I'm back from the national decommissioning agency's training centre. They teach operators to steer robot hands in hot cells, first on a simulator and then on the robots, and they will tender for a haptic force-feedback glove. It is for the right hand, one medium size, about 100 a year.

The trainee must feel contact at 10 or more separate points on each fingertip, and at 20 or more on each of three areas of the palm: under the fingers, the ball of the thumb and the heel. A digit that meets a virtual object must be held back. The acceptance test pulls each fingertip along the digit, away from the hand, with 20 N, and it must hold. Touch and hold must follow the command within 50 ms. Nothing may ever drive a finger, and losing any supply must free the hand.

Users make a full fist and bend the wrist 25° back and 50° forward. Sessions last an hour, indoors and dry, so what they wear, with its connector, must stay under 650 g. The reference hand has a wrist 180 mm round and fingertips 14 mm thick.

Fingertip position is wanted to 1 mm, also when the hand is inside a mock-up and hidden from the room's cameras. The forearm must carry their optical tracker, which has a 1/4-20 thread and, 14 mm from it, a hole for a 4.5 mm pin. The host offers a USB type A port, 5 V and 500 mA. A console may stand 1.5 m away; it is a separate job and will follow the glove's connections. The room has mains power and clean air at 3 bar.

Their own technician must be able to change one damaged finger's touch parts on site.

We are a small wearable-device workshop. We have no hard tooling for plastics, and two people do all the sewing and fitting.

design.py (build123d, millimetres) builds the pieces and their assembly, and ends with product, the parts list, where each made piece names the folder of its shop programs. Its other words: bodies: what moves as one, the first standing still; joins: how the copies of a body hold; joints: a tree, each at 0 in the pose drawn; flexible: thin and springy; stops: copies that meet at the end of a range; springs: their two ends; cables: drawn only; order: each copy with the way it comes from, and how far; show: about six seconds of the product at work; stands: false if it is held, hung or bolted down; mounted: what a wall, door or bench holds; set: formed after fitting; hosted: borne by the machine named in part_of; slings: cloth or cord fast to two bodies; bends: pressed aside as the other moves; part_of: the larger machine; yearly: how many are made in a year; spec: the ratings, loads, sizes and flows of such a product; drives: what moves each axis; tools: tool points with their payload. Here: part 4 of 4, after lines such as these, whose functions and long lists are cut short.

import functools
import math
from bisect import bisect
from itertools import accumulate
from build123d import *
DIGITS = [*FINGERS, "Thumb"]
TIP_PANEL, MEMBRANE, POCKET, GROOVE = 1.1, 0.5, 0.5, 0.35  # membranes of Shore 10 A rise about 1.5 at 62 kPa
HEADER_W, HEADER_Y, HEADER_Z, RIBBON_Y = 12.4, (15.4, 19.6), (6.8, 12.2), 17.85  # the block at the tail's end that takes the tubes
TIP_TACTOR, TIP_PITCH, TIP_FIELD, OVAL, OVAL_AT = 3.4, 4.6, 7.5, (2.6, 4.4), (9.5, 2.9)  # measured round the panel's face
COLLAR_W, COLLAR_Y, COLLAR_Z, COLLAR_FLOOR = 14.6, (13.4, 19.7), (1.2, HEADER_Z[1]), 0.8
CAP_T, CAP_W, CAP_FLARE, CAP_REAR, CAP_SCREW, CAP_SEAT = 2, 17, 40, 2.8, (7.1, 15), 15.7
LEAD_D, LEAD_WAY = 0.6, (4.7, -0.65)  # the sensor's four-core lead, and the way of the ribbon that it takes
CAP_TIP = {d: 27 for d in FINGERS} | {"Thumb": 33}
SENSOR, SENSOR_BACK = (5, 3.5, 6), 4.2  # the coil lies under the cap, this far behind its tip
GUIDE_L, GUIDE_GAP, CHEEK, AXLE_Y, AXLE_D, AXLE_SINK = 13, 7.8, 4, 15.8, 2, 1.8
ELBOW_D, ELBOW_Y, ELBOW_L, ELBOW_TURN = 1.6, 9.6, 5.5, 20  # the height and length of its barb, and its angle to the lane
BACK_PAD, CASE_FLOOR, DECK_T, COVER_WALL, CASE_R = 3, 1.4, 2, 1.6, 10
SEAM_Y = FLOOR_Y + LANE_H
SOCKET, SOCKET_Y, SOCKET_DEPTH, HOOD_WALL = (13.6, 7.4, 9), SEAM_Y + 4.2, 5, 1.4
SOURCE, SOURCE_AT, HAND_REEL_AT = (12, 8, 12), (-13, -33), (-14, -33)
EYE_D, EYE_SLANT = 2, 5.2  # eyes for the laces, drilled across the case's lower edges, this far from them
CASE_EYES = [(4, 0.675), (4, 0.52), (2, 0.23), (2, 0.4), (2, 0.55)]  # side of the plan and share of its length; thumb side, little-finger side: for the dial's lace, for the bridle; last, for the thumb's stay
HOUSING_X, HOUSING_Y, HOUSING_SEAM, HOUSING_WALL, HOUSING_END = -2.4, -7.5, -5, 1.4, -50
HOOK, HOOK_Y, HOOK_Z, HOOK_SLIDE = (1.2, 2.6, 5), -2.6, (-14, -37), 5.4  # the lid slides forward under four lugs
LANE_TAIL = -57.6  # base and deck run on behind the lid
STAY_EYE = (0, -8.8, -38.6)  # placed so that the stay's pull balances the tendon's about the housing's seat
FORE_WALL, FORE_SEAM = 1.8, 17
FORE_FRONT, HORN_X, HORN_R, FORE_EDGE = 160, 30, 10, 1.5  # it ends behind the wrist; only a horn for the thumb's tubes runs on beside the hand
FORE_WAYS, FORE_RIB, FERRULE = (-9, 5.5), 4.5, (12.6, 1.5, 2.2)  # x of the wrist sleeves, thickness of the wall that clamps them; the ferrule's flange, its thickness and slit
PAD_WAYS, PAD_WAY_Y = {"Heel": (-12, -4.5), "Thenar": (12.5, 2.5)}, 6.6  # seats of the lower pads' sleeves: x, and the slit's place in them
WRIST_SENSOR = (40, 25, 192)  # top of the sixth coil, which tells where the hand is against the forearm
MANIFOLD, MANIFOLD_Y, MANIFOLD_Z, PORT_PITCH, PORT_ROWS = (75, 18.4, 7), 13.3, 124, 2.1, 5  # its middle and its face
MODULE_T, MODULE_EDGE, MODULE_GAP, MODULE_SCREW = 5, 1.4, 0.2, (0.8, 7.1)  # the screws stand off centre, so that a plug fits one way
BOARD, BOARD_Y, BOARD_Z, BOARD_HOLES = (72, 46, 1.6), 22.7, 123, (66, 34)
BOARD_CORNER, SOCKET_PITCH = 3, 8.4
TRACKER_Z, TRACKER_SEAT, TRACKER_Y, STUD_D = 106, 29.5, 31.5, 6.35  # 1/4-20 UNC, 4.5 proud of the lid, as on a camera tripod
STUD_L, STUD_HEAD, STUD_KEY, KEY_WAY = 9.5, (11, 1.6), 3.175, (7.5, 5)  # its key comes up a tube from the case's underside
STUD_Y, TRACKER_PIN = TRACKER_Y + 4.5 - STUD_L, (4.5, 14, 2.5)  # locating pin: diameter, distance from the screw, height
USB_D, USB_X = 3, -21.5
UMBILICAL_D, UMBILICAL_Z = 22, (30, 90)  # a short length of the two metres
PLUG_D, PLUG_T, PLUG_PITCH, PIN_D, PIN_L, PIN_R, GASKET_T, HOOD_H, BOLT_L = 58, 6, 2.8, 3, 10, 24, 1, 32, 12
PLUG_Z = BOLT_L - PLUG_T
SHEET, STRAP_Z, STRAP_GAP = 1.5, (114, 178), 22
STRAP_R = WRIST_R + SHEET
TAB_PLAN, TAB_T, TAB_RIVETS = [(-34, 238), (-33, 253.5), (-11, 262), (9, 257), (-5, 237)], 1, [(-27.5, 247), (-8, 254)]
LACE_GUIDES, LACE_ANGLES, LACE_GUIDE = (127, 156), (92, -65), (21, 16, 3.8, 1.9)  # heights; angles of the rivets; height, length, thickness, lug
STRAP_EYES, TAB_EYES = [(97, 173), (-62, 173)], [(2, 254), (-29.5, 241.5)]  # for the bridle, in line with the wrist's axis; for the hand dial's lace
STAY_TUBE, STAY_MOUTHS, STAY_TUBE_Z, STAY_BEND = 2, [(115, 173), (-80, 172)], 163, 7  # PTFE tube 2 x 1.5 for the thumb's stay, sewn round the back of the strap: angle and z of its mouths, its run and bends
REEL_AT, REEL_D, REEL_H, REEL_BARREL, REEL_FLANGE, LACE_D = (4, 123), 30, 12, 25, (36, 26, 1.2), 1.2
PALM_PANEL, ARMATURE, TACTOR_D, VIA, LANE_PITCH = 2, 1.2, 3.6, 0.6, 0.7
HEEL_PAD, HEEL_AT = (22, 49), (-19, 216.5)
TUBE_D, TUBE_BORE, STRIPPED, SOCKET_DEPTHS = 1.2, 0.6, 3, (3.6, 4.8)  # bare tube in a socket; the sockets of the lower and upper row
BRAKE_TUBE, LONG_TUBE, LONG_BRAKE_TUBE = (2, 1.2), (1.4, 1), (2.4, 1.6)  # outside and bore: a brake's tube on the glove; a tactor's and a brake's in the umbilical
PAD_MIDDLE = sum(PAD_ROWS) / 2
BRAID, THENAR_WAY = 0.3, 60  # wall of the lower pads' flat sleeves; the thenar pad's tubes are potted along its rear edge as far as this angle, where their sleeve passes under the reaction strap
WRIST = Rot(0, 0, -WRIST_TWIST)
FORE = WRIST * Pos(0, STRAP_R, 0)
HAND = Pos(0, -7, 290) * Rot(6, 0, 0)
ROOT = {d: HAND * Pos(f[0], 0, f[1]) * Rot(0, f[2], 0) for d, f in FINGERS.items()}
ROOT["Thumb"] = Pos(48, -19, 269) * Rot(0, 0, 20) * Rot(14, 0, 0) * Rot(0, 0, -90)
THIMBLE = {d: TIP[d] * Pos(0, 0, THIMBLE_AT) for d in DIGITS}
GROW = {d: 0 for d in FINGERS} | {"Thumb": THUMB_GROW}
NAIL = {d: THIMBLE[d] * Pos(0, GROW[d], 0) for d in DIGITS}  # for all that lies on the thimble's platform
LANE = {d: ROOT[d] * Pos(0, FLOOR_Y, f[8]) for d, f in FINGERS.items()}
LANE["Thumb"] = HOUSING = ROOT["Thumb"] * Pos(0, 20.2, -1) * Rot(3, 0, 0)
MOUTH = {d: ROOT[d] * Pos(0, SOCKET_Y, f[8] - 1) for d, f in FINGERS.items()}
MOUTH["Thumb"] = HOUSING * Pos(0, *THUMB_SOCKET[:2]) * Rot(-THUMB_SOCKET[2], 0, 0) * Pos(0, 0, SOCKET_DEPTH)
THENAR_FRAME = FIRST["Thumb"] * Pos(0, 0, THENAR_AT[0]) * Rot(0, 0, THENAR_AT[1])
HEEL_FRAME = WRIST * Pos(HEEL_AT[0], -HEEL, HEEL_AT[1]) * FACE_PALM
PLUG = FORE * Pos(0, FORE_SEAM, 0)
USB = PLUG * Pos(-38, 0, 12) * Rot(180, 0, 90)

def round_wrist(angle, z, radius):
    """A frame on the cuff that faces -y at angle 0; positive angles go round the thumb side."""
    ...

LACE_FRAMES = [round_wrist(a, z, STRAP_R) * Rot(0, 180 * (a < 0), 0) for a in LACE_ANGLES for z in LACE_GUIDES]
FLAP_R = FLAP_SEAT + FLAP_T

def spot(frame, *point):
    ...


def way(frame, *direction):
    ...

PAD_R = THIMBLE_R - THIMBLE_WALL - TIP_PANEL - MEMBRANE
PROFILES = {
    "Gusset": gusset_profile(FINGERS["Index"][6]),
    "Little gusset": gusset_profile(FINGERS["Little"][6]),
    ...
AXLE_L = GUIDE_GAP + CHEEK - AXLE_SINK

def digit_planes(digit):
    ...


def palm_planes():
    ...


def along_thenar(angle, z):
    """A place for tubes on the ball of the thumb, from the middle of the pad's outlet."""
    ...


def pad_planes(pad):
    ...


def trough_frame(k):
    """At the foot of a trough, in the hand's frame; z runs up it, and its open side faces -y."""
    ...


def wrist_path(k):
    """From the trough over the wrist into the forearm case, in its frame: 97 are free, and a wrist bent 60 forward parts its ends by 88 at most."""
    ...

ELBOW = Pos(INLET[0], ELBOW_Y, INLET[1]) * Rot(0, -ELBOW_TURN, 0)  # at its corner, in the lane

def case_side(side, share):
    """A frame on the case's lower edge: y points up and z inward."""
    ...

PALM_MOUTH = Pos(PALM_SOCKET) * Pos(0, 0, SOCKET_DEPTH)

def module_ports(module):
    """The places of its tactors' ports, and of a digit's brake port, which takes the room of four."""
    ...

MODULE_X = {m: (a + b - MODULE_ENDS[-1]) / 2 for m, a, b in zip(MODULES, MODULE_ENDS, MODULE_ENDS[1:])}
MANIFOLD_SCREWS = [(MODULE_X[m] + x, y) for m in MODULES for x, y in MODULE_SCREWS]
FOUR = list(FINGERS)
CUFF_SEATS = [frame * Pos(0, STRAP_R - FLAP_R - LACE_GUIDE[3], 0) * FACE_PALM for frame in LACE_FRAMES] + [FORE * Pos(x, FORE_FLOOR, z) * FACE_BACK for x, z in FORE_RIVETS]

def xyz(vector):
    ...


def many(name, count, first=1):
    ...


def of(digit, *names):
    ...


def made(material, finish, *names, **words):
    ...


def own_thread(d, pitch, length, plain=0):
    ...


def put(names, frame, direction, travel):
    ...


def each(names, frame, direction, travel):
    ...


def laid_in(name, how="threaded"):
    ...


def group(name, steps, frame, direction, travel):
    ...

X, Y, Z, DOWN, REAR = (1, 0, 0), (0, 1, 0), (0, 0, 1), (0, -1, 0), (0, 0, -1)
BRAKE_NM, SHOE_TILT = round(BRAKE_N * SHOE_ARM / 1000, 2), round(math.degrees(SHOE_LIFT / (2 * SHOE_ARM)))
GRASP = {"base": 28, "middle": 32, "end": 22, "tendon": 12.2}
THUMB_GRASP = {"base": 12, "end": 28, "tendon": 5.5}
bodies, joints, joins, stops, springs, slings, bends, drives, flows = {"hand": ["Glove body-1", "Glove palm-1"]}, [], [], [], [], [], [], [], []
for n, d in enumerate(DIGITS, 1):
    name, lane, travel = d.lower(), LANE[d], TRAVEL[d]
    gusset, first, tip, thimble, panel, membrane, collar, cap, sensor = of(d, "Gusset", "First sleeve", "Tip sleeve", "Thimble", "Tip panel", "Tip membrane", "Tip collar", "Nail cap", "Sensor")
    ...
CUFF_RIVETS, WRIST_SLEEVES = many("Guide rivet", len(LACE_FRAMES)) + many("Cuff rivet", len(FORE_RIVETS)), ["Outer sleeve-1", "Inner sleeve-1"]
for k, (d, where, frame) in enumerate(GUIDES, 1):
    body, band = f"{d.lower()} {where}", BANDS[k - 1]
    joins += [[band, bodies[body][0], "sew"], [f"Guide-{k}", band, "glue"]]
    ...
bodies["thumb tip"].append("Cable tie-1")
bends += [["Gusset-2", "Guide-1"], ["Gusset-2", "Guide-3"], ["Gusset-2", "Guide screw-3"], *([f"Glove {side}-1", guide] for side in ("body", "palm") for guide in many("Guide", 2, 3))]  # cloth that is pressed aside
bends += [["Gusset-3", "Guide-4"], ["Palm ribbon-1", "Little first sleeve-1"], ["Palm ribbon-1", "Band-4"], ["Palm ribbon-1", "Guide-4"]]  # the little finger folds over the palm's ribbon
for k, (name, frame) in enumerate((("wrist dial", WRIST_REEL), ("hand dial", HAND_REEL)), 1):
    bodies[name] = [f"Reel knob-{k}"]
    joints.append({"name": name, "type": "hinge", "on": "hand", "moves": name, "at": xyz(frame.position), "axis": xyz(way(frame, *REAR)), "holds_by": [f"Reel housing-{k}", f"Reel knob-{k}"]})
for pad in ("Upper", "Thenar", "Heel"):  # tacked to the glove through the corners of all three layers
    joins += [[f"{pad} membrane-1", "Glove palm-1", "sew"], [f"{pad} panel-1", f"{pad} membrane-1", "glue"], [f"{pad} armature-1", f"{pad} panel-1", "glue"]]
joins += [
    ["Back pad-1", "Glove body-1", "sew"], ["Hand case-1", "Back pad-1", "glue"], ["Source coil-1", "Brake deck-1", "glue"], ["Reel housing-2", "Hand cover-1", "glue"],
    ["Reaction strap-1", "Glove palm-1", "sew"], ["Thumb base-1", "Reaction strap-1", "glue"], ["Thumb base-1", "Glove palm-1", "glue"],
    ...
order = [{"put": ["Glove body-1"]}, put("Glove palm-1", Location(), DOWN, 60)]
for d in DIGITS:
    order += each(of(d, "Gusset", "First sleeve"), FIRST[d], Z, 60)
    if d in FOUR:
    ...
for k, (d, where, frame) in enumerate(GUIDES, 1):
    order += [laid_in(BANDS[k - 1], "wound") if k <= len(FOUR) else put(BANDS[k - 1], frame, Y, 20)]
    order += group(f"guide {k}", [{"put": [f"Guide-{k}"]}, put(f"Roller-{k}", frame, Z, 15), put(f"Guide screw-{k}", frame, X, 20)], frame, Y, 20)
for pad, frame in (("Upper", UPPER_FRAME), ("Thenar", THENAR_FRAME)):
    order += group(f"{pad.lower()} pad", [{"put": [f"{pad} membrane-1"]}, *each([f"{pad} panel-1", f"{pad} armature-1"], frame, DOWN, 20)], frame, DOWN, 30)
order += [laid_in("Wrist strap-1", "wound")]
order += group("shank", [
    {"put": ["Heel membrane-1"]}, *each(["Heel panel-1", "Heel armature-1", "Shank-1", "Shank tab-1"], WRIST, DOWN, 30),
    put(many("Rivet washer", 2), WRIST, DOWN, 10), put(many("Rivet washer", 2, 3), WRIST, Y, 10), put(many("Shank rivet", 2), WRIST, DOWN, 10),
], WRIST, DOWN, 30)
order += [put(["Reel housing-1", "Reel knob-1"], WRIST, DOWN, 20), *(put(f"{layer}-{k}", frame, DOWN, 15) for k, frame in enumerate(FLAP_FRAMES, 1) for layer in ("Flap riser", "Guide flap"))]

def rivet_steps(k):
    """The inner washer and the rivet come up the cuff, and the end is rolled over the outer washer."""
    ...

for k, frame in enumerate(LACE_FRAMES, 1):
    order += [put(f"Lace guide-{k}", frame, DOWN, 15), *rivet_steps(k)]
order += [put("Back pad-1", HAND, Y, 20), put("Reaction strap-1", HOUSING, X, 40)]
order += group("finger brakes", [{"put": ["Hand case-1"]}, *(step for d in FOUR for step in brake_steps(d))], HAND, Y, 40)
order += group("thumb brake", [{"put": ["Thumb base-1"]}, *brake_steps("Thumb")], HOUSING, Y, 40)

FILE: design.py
for d in DIGITS:  # panel and membrane are bonded first, and threaded through the thimble as one
    order += [*each(of(d, "Thimble"), THIMBLE[d], Z, 40), laid_in(*of(d, "Tendon")), *each(of(d, "Tip collar"), THIMBLE[d], Y, 10), *(laid_in(name) for name in of(d, "Tip panel", "Tip membrane"))]
order += group("finger deck", [{"put": ["Brake deck-1"]}, put(many("Friction pad", 4), HAND, DOWN, 10), put("Source coil-1", HAND, Y, 20)], HAND, Y, 30)
order += group("thumb deck", [{"put": ["Thumb deck-1"]}, put("Friction pad-5", HOUSING, DOWN, 10)], HOUSING, Y, 25)
order += [put(many("Short screw", 5), HAND, Y, 20), {"put": ["Thumb lid-1"], "path": [xyz(way(HOUSING, 0, 0, -HOOK_SLIDE)), xyz(way(HOUSING, 0, 30, 0))]}]
order += [put("Short screw-10", HOUSING, (-1, 0, 0), 12), put("Short screw-11", HOUSING, X, 12)]
for n, d in enumerate(DIGITS, 1):
    frame = THIMBLE[d]
    order += [laid_in(*of(d, "Finger ribbon"))]  # its tubes are bonded into the lifted header and tested, then both are laid in the open collar
    order += group(f"{d.lower()} cap", [{"put": of(d, "Nail cap")}, *each(of(d, "Sensor"), frame, DOWN, 10)], frame, Y, 12)
    order += [put(many("Cap screw", 2, 2 * n - 1), frame, Y, 12)]
order += [laid_in("Cable tie-1", "tied"), put("Hand cover-1", HAND, Y, 20), put(many("Case screw", 3), HAND, Y, 20), put(["Reel housing-2", "Reel knob-2"], HAND, Y, 20)]
order += [put("Forearm case-1", FORE, Y, 40), *(step for k in range(len(LACE_FRAMES), len(CUFF_SEATS)) for step in rivet_steps(k + 1)), put("Cuff liner-1", WRIST, REAR, 70)]
order += [laid_in(name) for name in ("Palm ribbon-1", "Heel sleeve-1", "Thenar sleeve-1")]
order += group("umbilical", [  # on the bench its tubes are bonded into the bare plate and the bare manifold and tested; then the hood comes down
    {"put": ["Plug plate-1"]}, put(many("Plug pin", 4), PLUG, REAR, 12), put("Plug gasket-1", PLUG, REAR, 12), put(many("Plug bolt", 4), PLUG, Z, 20),
    put("Umbilical-1", PLUG, Z, 20), put("Plug hood-1", PLUG, Z, 85), put(many("Hood screw", 2), PLUG, Z, 12), put("Anchor ring-1", PLUG, Z, 12),
], FORE, Y, 40)
order += group("manifold", [  # it hangs on the umbilical's tubes above its cradle; each plug was bonded to its ribbon on the bench
    {"put": ["Manifold-1"]}, *each(["Manifold gasket-1", *many("Digit plug", len(DIGITS)), *many("Pad plug", 3)], FORE, Z, 10), put(many("Module screw", len(MANIFOLD_SCREWS)), FORE, Z, 15),
], FORE, Y, 30)
for k, braid in enumerate(WRIST_SLEEVES, 1):
    order += [put(f"Sleeve ferrule-{k}", FORE, Y, 20), laid_in(braid, "wound"), laid_in(f"Sleeve tie-{k}", "tied")]
order += [put("Tracking board-1", FORE, Y, 30), put(many("Short screw", 4, 6), FORE, Y, 15)]
order += group("forearm lid", [{"put": ["Forearm lid-1"]}, *each(["Tracker stud-1", "Sensor-6"], FORE, DOWN, 30)], FORE, Y, 30)
order += [put(many("Case screw", 4, 4), FORE, Y, 25), put("USB plug-1", PLUG, (-1, 0, 0), 30)]


def grasp(amount):
    move = {f"{d.lower()} {joint}": value * amount for d in FOUR for joint, value in GRASP.items()}
    return move | {f"thumb {joint}": value * amount for joint, value in THUMB_GRASP.items()}


def brakes(amount):
    return {f"{d.lower()} brake": SHOE_TILT * amount for d in DIGITS}


def fan(amount):
    return {f"{d.lower()} spread": angle * amount for d, angle in zip(FOUR, (10, 2, -5, -12))}


def cable(d, finish, *legs, carried=()):
    """legs: a frame and the points in it, in turn; carried: the bodies of its first points."""
    points = [spot(frame, *p) for frame, run in zip(legs[::2], legs[1::2]) for p in run]
    steps = [(b - a).normalized() for a, b in zip(points, points[1:])]
    on = [*carried, *["hand"] * len(points)]
    return {"d": d, "finish": finish, "through": [[body, xyz(p), xyz((u + v).normalized())] for body, p, u, v in zip(on, points, [steps[0], *steps], [*steps, steps[-1]])]}


def sensor_lead(digit, *legs):
    """From the coil under the cap through the ribbon, and on by these legs."""
    y = RIBBON_Y - LEAD_WAY[1]
    under_cap = [(SENSOR[0] / 2 - 0.5, y, CAP_TIP[digit] - SENSOR_BACK - SENSOR[2] / 2), (LEAD_WAY[0], y, CAP_SCREW[1] + 1), (LEAD_WAY[0], y, COLLAR_Z[1])]
    planes = digit_planes(digit)
    arch = [tuple(plane.from_local_coords(LEAD_WAY)) for plane in [*planes[:-2:2], planes[-1]]]
    links = ["tip"] * 7 + ["second"] * 4 * (digit in FOUR) + ["first"] * 5
    return cable(LEAD_D, LEAD, NAIL[digit], under_cap, ROOT[digit], arch, *legs, carried=[f"{digit.lower()} {link}" for link in links])


def to_plug(module, x=0, y=-PORT_PITCH / 2):
    """Into a module's plug on the manifold."""
    return [(MODULE_X[module] + x, MANIFOLD_Y + y, MANIFOLD_Z + MODULE_T + z) for z in (3, 0)]


def to_brake_port(digit):
    return to_plug(digit, *module_ports(digit)[1][0])


def to_board(name):
    """Into one of the sockets along the board's front edge."""
    x, y, edge = (BOARD_SOCKETS.index(name) - len(BOARD_SOCKETS) // 2) * SOCKET_PITCH, BOARD_Y + BOARD[2] + 1.5, BOARD_Z + BOARD[1] / 2
    return [(x, y, edge + 2), (x, y, edge - 1)]


@functools.cache
def wrist_planes(k):
    foot, path = FORE.inverse() * HAND * trough_frame(k), wrist_path(k)
    return [Plane(foot * Pos(0, -1, 5)), *(Plane(path @ (t / 16), x_dir=Vector(X) - (path % (t / 16)) * (path % (t / 16)).X, z_dir=path % (t / 16)) for t in range(17))]


def over_wrist(k, x, y):
    """Up a trough and through its sleeve and ferrule, at this place in their section."""
    points = [tuple(plane.from_local_coords((x, y))) for plane in wrist_planes(k)]
    return [*points, (*points[-1][:2], FORE_FRONT - FORE_RIB - FERRULE[1] - 1)]


def in_pad_sleeve(pad):
    return [tuple(plane.origin) for plane in [*pad_planes(pad)[:-2:2], pad_planes(pad)[-1]]]


def on_deck(run, aside=0):
    return [(x + aside, SEAM_Y + DECK_T + BUNDLE_D / 2 + 0.6 + up, z) for x, up, z in run]


def from_brake():
    """Off the elbow's barb, toward the wrist."""
    return [spot(ELBOW, 0, 0, -ELBOW_L - z) for z in (0, 2)]


def through_eye(k):
    """From the side of the hand case to its underside."""
    return [spot(case_side(*CASE_EYES[k]), 0, EYE_SLANT - t, t) for t in (-0.6, EYE_SLANT / 2, EYE_SLANT + 0.6)]


def round_guide(k):
    """The lace's way through the groove of a lace guide, from its low side."""
    high, side = LACE_GUIDE[0] / 2, 1 if k < len(LACE_GUIDES) else -1
    run = [(-30, -high - 0.4), (-16, -high + 0.4), (-8.5, 3 - high), (-7.5, 0), (-8.5, high - 3), (-16, high - 0.4), (-30, high + 0.4)]
    return [spot(WRIST.inverse() * LACE_FRAMES[k] * Pos(0, STRAP_R, 0) * Rot(0, 0, a), 0, -FLAP_R - LACE_GUIDE[3] - LACE_D / 2 + 0.05, side * z) for a, z in run]


def round_cuff():
    """The stay's tube: back from its mouth on the thumb side, round the back of the strap, and forward to its other mouth."""
    radius, halves = STRAP_R + STAY_TUBE / 2, []
    for angle, z in STAY_MOUTHS:
        bend = [(abs(angle) + math.degrees(STAY_BEND * (1 - math.cos(t)) / radius), STAY_TUBE_Z + STAY_BEND * (1 - math.sin(t))) for t in map(math.radians, (0, 30, 60, 90))]
        back = [(bend[-1][0] + (180 - bend[-1][0]) * k / 4, STAY_TUBE_Z) for k in (1, 2, 3, 4)]
        halves.append([round_wrist(math.copysign(a, angle), height, radius).position for a, height in [(abs(angle), z), *bend, *back]])
    return halves[0] + halves[1][::-1]


def on_shank(*points):
    return [spot(WRIST.inverse() * round_wrist(a, z, STRAP_R + SHEET + LACE_D / 2), 0, 0, 0) for a, z in points]


LACE_Y, BUNDLE_D, FLAT_D = -STRAP_R - SHEET - LACE_D / 2, 3.4, 2.4
TUBING, LEAD, CORD = "black rubber", "dark grey plastic", "light grey plastic"
BOARD_SOCKETS = ["Little", "Ring", "Source", "Middle", "Index", "Thumb", "Wrist"]
BUNDLES = {  # x, lift and z over the brake deck; its wrist sleeve, and its side in it
    "Index": ([(21.5, 0, -30), (17, 0, -52), (10, 0, -66), (9.5, 0, -72)], 1, 1),
    "Middle": ([(-2, 0, -30), (0, 0, -52), (3.5, 0, -66), (6, 0, -73)], 1, -1),
    "Ring": ([(-24, 0, -40), (-23, 0, -60), (-20, 0, -75), (-17.5, 0, -81.5)], 0, 1),
    "Little": ([(-44, 0, -47), (-41.5, 0, -62), (-27, 0, -75), (-21, 0, -82.5)], 0, -1),
}
SOURCE_RUN = [(-13, 0, -50), (-15, 0, -65), (-17, 2.5, -76), (-19, 2.5, -82)]
THUMB_LOOP = [(69, -2.5, 208), (63.5, 6, 208), (59, 13.5, 217), (55.5, 18, 227), (47.5, 21, 233), (40, 20, 227), (38, 19.8, 218), (38.5, 19.8, 210)]  # 22 to spare for the wrist
IN_HORN = [(40, 17, 200), (42, 13, 188), (42.4, 13, 178), (39, 14, 164), (29, 15.5, 151)]
KEEPERS = [(4, 169), (4, 143)]
HAND_LACES = [  # over the cover; then from the case's eye round the edge of the hand to the shank's head, so that the dial draws the case onto the hand
    ([(2.5, 42, -33), (19.5, 41.2, -29.5), (27.5, 38.7, -27.5), (34.2, 33.5, -26.5), (36.4, 27.5, -26)], [(34.5, 5.5, 271.5), (39.2, -3, 276.5), (38, -13, 279.2), (31, -19.7, 275), (22.5, -23.2, 269.5), (14, -26.5, 264), (3, -30.2, 258)]),
    ([(-30.5, 42, -34), (-47.5, 41.2, -41.5), (-56, 39, -45.5), (-62.7, 34, -48.5), (-65.2, 27.5, -49.7)], [(-55.5, 4, 242), (-52, -7, 240), (-44.5, -17, 241.5), (-38, -23.2, 241.5)]),
]
# The bridle takes the four brakes' 88 N from the hand case to the cuff. It is knotted to the strap on both sides of the wrist,
# where bending hardly changes its length, and runs free through the case's eyes as the hand tilts sideways.
# Its knots lie outside, and it leaves from under the strap, so that it passes beneath the pads' sleeves and can't pinch their tubes
FROM_KNOT = [(0, -LACE_D, 0), (0, SHEET, 0), (0, SHEET, STRAP_Z[1] - STRAP_EYES[0][1] + LACE_D), (0, SHEET - LACE_D / 2, 9)]
BRIDLE = [
    [(40, -1.8, 191), (40.2, 3, 200), (39.5, 9, 213), (37, 12.5, 227), (33, 14, 240.5), (28.5, 14.6, 250)],
    [(35, 27.5, -39.6), (30.7, 35, -43), (21, 40, -46), (10, 41.6, -48.5), (-13, 42, -54), (-35.5, 41.7, -58.5), (-47, 40.5, -61), (-57, 35.7, -63), (-61.2, 27.5, -63.5)],
    [(-53.8, 16.5, 227), (-39.8, -2, 187.5)],
]
# The stay takes the thumb brake's 22 N from its housing to the cuff. It runs free through a tube round the back of the strap, and is knotted to the
# hand case on the little-finger side, so that one leg gives what the other takes as the hand tilts. Both legs pass beneath the pads' sleeves
STAY = [(x, STAY_EYE[1] + y, STAY_EYE[2] + z) for x, y, z in ((0.6, -2, -6), (2.8, -0.6, -1.5), (2, 0, 0), (-2, 0, 0), (-2.8, -0.6, -1.5), (0, -2, -6))]
UNDER_SLEEVE = [(0, -LACE_D / 2, z) for z in (3, 14.5)]  # on from a mouth of the tube
TIES = [  # elastic ties of the three palm pads
    [(32, -22, 285), (37, -27, 280), (42, -34.5, 272), (50, -36.5, 261), (58, -30, 254), (64, -23, 253)],
    [(-35.5, -22.8, 275), (-39.5, -19, 281), (-40.7, -11, 287), (-41, -2, 288), (-41, 8, 284), (-40, 13, 278)],
    [(59, -24, 246), (61.5, -22, 247), (64, -20.5, 248)],
    [(19, -33.5, 243), (10, -30, 240), (-8, -26, 233)],
    [(27.5, -34.5, 258), (14, -31, 252), (-3, -27, 246)],
    [(-34.5, -19.2, 200), (-38.5, -12.5, 201), (-42.5, -0.5, 202), (-39, 11, 202), (-39, 21, 202)],
    [(-35, -19.4, 218), (-41.5, -13.5, 219), (-46.5, -0.5, 220), (-43.5, 10, 220), (-44, 19, 220)],
    [(-33.5, -20, 232), (-43.5, -13.5, 231), (-49, -0.5, 230), (-46, 10, 230), (-47, 18, 230)],
]

# Supply: USB, 5 V and 0.3 A, to the tracking board, which makes 3.3 V for its controller and amplifier.
# Source coil: three windings, 70 mA each in turn, from the board's driver over the source lead. A shunt measures each pulse, so the USB voltage drops out of the range.
# Six sensors: three windings each, to the board's two multiplexers and two AC-coupled stages of gain 48, each on an input of its own: 0.35 uV a count, or 0.1 mm at 130. Five are on the fingertips, and each of their leads takes the twelfth way of its digit's ribbon;
# the sixth is in the forearm lid, rigid with the optical tracker, and ties the source on the hand to it.
# At the board each lead ends in a keyed JST SH plug, 1 A a pin: six ways for the USB lead, five for the source and four for each sensor
# Air: 130 tactors at 62 kPa and five brakes at 240 kPa, each on its own tube from its module's plug on the manifold, and on from there to the console's valves, which vent without power.
cables = []
for d, (run, k, side) in BUNDLES.items():
    cables += [
        cable(BUNDLE_D, TUBING, MOUTH[d], [(0, 0, -SOCKET_DEPTH - STRIPPED), (0, 0, -SOCKET[2] - 2)], HAND, on_deck(run), FORE, [*over_wrist(k, 1.8 * side, 0), *to_plug(d)]),
        sensor_lead(d, MOUTH[d], [(LEAD_WAY[0], -LEAD_WAY[1], -SOCKET[2] - 1)], HAND, on_deck(run[:-1], 2.2), FORE, [*over_wrist(k, 2 * side, -2.4), *to_board(d)]),
        cable(BRAKE_TUBE[0], TUBING, LANE[d], from_brake(), HAND, on_deck(run[1:-1], -2.5), FORE, [*over_wrist(k, 1.05 * side, 2.6), *to_brake_port(d)]),
    ]
THUMB_WAY = [(HOUSING_X, 10, z) for z in (-27, -38, HOUSING_END)]
FAN = [(-1, 2.6), (0, -5.2), (1, 2.6)]
STRAP_KNOTS, STAY_WAYS = ([round_wrist(a, z, STRAP_R) for a, z in places] for places in (STRAP_EYES, STAY_MOUTHS))
TAIL_WAY = [(HOUSING_X, 10.8, LANE_TAIL + 2)]
cables += [
    cable(3, TUBING, MOUTH["Thumb"], [(0, 0, -SOCKET_DEPTH - STRIPPED)], HOUSING, [(0.4, 9.7, -18), *((x + 1.2, y, z) for x, y, z in THUMB_WAY), *TAIL_WAY], FORE, [*THUMB_LOOP, *IN_HORN, (27.5, 13, 139), *to_plug("Thumb", -1)]),
    cable(5.5, TUBING, HOUSING, [(HOUSING_X, 10.8, HOUSING_END - 0.6), *TAIL_WAY], FORE, THUMB_LOOP[:-2]),  # its sleeve, from case to case
    sensor_lead("Thumb", HOUSING, [(3.6, 10, -15), *((x + 2, y + 1.5, z) for x, y, z in THUMB_WAY + TAIL_WAY)], FORE, [*((x, y + 1.9, z) for x, y, z in THUMB_LOOP + IN_HORN[:-1]), (26, 22, 154), *to_board("Thumb")]),
    cable(BRAKE_TUBE[0], TUBING, HOUSING, [*from_brake(), *((x - 1.2, y - 1, z) for x, y, z in THUMB_WAY[1:] + TAIL_WAY)], FORE, [*((x, y - 1.7, z) for x, y, z in THUMB_LOOP + IN_HORN), (28, 16.5, 139), *to_brake_port("Thumb")]),
    cable(LEAD_D, LEAD, FORE, [(WRIST_SENSOR[0], WRIST_SENSOR[1] - SENSOR[1] / 2, WRIST_SENSOR[2] - SENSOR[2] / 2), (41.5, 23, 180), (39, 23, 165), (28, 25, 153), *to_board("Wrist")]),
    *(cable(LEAD_D, LEAD, HAND, on_deck([(SOURCE_AT[0], 0, SOURCE_AT[1] - SOURCE[2] / 2), *SOURCE_RUN], dx), FORE, [*over_wrist(0, dx, -2.8), *((x + dx, y, z) for x, y, z in to_board("Source"))]) for dx in (-0.4, 0.4)),
    cable(BUNDLE_D, TUBING, FORE * PALM_MOUTH, [(0, 0, -SOCKET_DEPTH - STRIPPED), (0, 0, -SOCKET[2] - 2)], FORE, [(-27, 11.5, 140), *to_plug("Upper")]),
    cable(FLAT_D, TUBING, HEEL_FRAME, [(0, -HEEL_PAD[1] / 2 + z, MEMBRANE + PAD_MIDDLE) for z in (0, -3)], WRIST, in_pad_sleeve("Heel"), FORE, [(PAD_WAYS["Heel"][0], PAD_WAY_Y, 150), *to_plug("Heel")]),
    cable(FLAT_D, TUBING, THENAR_FRAME, [along_thenar(share * THENAR_WAY, z).position for share, z in ((0, 0), (0.1, -1.4), (0.45, -1.4), (0.85, -1.8))], WRIST, in_pad_sleeve("Thenar"), FORE, [(PAD_WAYS["Thenar"][0], PAD_WAY_Y, 150), *to_plug("Thenar")]),
    *(cable(11, TUBING, FORE, [(s * x, y, z) for x, y, z in ((18, MANIFOLD_Y, MANIFOLD_Z - MANIFOLD[2]), (16, MANIFOLD_Y, 112), (10.5, 15, 103), (5.2, FORE_SEAM, UMBILICAL_Z[1]))]) for s in (-1, 1)),
    *(cable(9, TUBING, PLUG, [(5 * s, y, UMBILICAL_Z[0]), (9 * s, 2 * y, PLUG_Z + PLUG_T)]) for s, y in FAN),
    cable(USB_D, TUBING, FORE, [(USB_X, BOARD_Y + 3.2, BOARD_Z - BOARD[1] / 2 + 1), (USB_X, BOARD_Y + 2.2, 96), (USB_X, FORE_SEAM + 0.8, 87.5), (USB_X, FORE_SEAM, 84), (USB_X, FORE_SEAM, 70), (-23, FORE_SEAM, 63)], USB, [(0, -1, -35), (0, 0, -28)]),
    cable(LACE_D, CORD, WRIST, [
        (REEL_AT[0] + 15, LACE_Y - 1, 119), *on_shank((25, 117)), *round_guide(0), *on_shank((45, 141), (18, 144)), (KEEPERS[1][0], LACE_Y, KEEPERS[1][1]), (-14, LACE_Y, 144.5), *round_guide(3), (-12, LACE_Y, 167.5), (KEEPERS[0][0], LACE_Y, KEEPERS[0][1]),
        *on_shank((18, 170), (42, 169.5)), *round_guide(1)[::-1], *on_shank((45, 146), (18, 144.6)), (KEEPERS[1][0], LACE_Y - 1, KEEPERS[1][1]), (-16, LACE_Y, 139.5), *round_guide(2)[::-1], (REEL_AT[0] - 15, LACE_Y - 1, 119),
    ]),
    *(cable(0.8, TUBING, WRIST, [(x, LACE_Y + 0.5, z - 2.6), (x, LACE_Y - 1.8, z - 1), (x, LACE_Y - 1.8, z + 1), (x, LACE_Y + 0.5, z + 2.6)]) for x, z in KEEPERS),
    *(cable(LACE_D, CORD, HAND, [*over, *through_eye(2 * k)], Location(), down, WRIST, [(x, LACE_Y - TAB_T, z), (x, ARMATURE - STRAP_R, z)]) for k, ((over, down), (x, z)) in enumerate(zip(HAND_LACES, TAB_EYES))),
    cable(LACE_D, CORD, STRAP_KNOTS[0], FROM_KNOT, Location(), BRIDLE[0], HAND, [*through_eye(1)[::-1], *BRIDLE[1], *through_eye(3)], Location(), BRIDLE[2], STRAP_KNOTS[1], FROM_KNOT[::-1]),
    cable(LACE_D, "black plastic", HOUSING, STAY, STAY_WAYS[0], UNDER_SLEEVE[::-1], Location(), round_cuff(), STAY_WAYS[1], UNDER_SLEEVE, HAND, through_eye(4)[::-1]),
    cable(STAY_TUBE, "black plastic", Location(), round_cuff()),
    cable(LACE_D, "black fabric", palm_planes()[2].location, [(-9.8, 4.6, 0), (-9.9, 0.4, 0), (-5, -2, 0), (0, -2.4, 0), (5, -1.7, 0), (9.9, 0.8, 0), (9.8, 5.6, 0)]),  # sews the palm ribbon's jacket down, so that no pull reaches its tubes
    *(cable(1.2, "black fabric", Location(), run) for run in TIES),
]
RIBBON_WORDS = {"finish": "black rubber", "material": "silicone"}
product = {
    "name": "Haptic force-feedback",
    "yearly": 100,

    "pieces": {
        **made("fabric", "black fabric", "Glove body", "Glove palm", *PROFILES, "Band", "Half band", "Reaction strap"),
        **made("leather", "black rubber", "Wrist strap", "Shank", "Shank tab", "Guide flap", "Flap riser"),
        **made("foam", "black foam", "Back pad", "Cuff liner", "Nail pad"),
        **made("resin", "black plastic", "Thimble", "Thumb thimble", "Nail cap", "Thumb cap", "Tip collar", "Guide", "Slider", "Brake shoe", "Lace guide", "Sleeve ferrule", "Anchor ring", "Plug hood"),
        **made("resin", "black plastic", "Hand case", "Brake deck", "Hand cover", "Thumb base", "Thumb deck", "Thumb lid", "Forearm case", "Forearm lid"),
        **made("silicone", "black rubber", "Tip panel", "Tip membrane", "Thumb panel", "Thumb membrane", "Bladder", "Bladder foot", "Manifold gasket", *(f"{pad} {layer}" for pad in ("Upper", "Thenar", "Heel") for layer in ("membrane", "panel", "armature"))),
        **made("fabric", "light grey fabric", "Tendon", "Little tendon", "Thumb tendon"),  # woven polyester tape
        **made("acetal (POM)", "black plastic", "Roller"),
        **made("rubber NBR", "black rubber", "Friction pad", "Plug gasket"),
        **made("brass C360", "brass", "Spring rod", "Thumb rod", "Slider axle"),
        **made("stainless steel 304", "stainless steel", "Return spring", "Thumb spring"),
        **made("acrylic", "clear", "Manifold", "Digit plug", "Pad plug"),
        **made("aluminium 6061-T6", "aluminium", "Plug plate"),
        **made("FR4", "green plastic", "Tracking board"),
        **{name: {"bought": "jacketed silicone ribbon tubing, 10.8 x 3.6, 11 tubes of 1.2 x 0.6 and a way for a lead", **RIBBON_WORDS} for name in ("Index ribbon", "Finger ribbon", "Little ribbon", "Thumb ribbon")},
        "Palm ribbon": {"bought": "jacketed silicone ribbon tubing, 11.8 x 4, 25 tubes of 1.2 x 0.6", **RIBBON_WORDS},
        "Umbilical": {"bought": "sleeved bundle of polyurethane tubes, 130 of 1.4 x 1 and 5 of 2.4 x 1.6", "finish": TUBING, "material": "TPU"},
        **{name: {"bought": "wrap-round braided polyester sleeving 10 mm", "finish": "black fabric", "material": "fabric"} for name in ("Outer sleeve", "Inner sleeve")},
        **{name: {"bought": "flat braided polyester sleeving 12 mm", "finish": "black fabric", "material": "fabric"} for name in ("Heel sleeve", "Thenar sleeve")},
        "Sleeve tie": {"bought": "cable tie 1.8 x 70, black", "finish": "black plastic", "material": "PA6", "flexible": True},
        "Brake elbow": {"bought": "barbed elbow 1.6 x 1.2, brass", "finish": "brass", "material": "brass C260"},
        "Module screw": {"bought": "ISO4762 M1.6x10"},
        "Hood screw": {"bought": "ISO4762 M3x8"},
        "Sensor": {"bought": "three-axis receiver coil, potted", "finish": "black plastic", "grams": 0.4},
        "Source coil": {"bought": "three-axis source coil, potted, 5 V 0.4 W", "finish": "black plastic", "grams": 5},
        "Reel housing": {"bought": "lacing reel 30 mm with ratchet brake", "finish": "black plastic", "material": "PA6", "grams": 5},
        "Reel knob": {"bought": "lacing reel 30 mm with ratchet brake", "finish": "black plastic", "material": "PA6", "grams": 4},
        "Cap screw": {"bought": "thread-forming pan-head screw 1.6 x 8, PEEK", "finish": "black plastic", "grams": 0.04, "threads": own_thread(1.6, 0.64, 8)},
        "Guide screw": {"bought": "slotted shoulder screw 2 x 10 with thread-forming end 1.6 x 4, blackened brass", "finish": "blackened steel", "material": "brass C260", "threads": own_thread(1.6, 0.64, AXLE_L + CHEEK, AXLE_L)},
        "Case screw": {"bought": "TAPPING 2.2x9.5", "finish": "blackened steel"},  # this and the next are blackened A2 stainless, which leaves the tracking field alone
        "Short screw": {"bought": "TAPPING 2.2x6.5", "finish": "blackened steel"},
        "Shank rivet": {"bought": "RIVET 3x4.7", "finish": "aluminium"},
        "Cuff rivet": {"bought": "tubular rivet 3 x 0.5 x 8, DIN 7340, blackened brass", "finish": "blackened steel", "material": "brass C260", "set": True},
        "Guide rivet": {"bought": "tubular rivet 3 x 0.5 x 10, DIN 7340, blackened brass", "finish": "blackened steel", "material": "brass C260", "set": True},
        "Cuff washer": {"bought": "ISO7089 M3", "finish": "blackened steel"},
        "Rivet washer": {"bought": "NYLON M3", "finish": "black plastic"},
        "Cable tie": {"bought": "cable tie 1.8 x 70", "finish": "white plastic", "material": "PA6", "flexible": True},
        "Tracker stud": {"bought": "low-head cap screw 1/4-20 x 3/8", "finish": "brass", "material": "brass C360", "hosted": True, "threads": [{"male": True, "d": STUD_D, "pitch": 1.27, "from": [0, 0, STUD_L], "to": [0, 0, TRACKER_Y - STUD_Y - 1]}]},
        "Plug pin": {"bought": "ISO2338 3x10"},
        "Plug bolt": {"bought": "ISO4762 M3x12", "hosted": True},  # at 0.6 N m the four pull with 4000 N, and seat the plate's rim on the console
        "USB plug": {"bought": "USB type A plug, moulded on its lead", "finish": "black plastic", "grams": 6},
    },
    "bodies": bodies,
    "joins": joins,
    "joints": joints,
    "stops": stops,
    "springs": springs,
    "slings": slings,
    "bends": bends,
    "drives": drives,
    "tools": [{"on": of(d, "Thimble")[0], "at": xyz(spot(THIMBLE[d], 0, -PAD_R - GROW[d], TIP_FIELD)), "payload_kg": 0} for d in DIGITS],
    "cables": cables,
    "order": order,
    "show": [
        {"move": {"wrist dial": 240, "hand dial": 240}, "seconds": 0.8},
        {"move": fan(1), "seconds": 0.7},
        {"move": fan(0) | grasp(1), "seconds": 1.6},
        {"move": brakes(1), "seconds": 0.7},
        {"move": brakes(0), "seconds": 0.4},
        {"move": grasp(0), "seconds": 1.6},
    ],
    "stands": False,
    "mounted": ["Glove body-1", *many("Plug bolt", 4)],  # worn on a hand, and plugged into the console
    "part_of": "haptic glove system with its valve console",
    "spec": {
        "grams": 520,
        "volts": 5,
        "watts": 1.5,
        "flows": flows,
        "mates": [["Tracker stud-1", "1/4-20"]],
    },
}
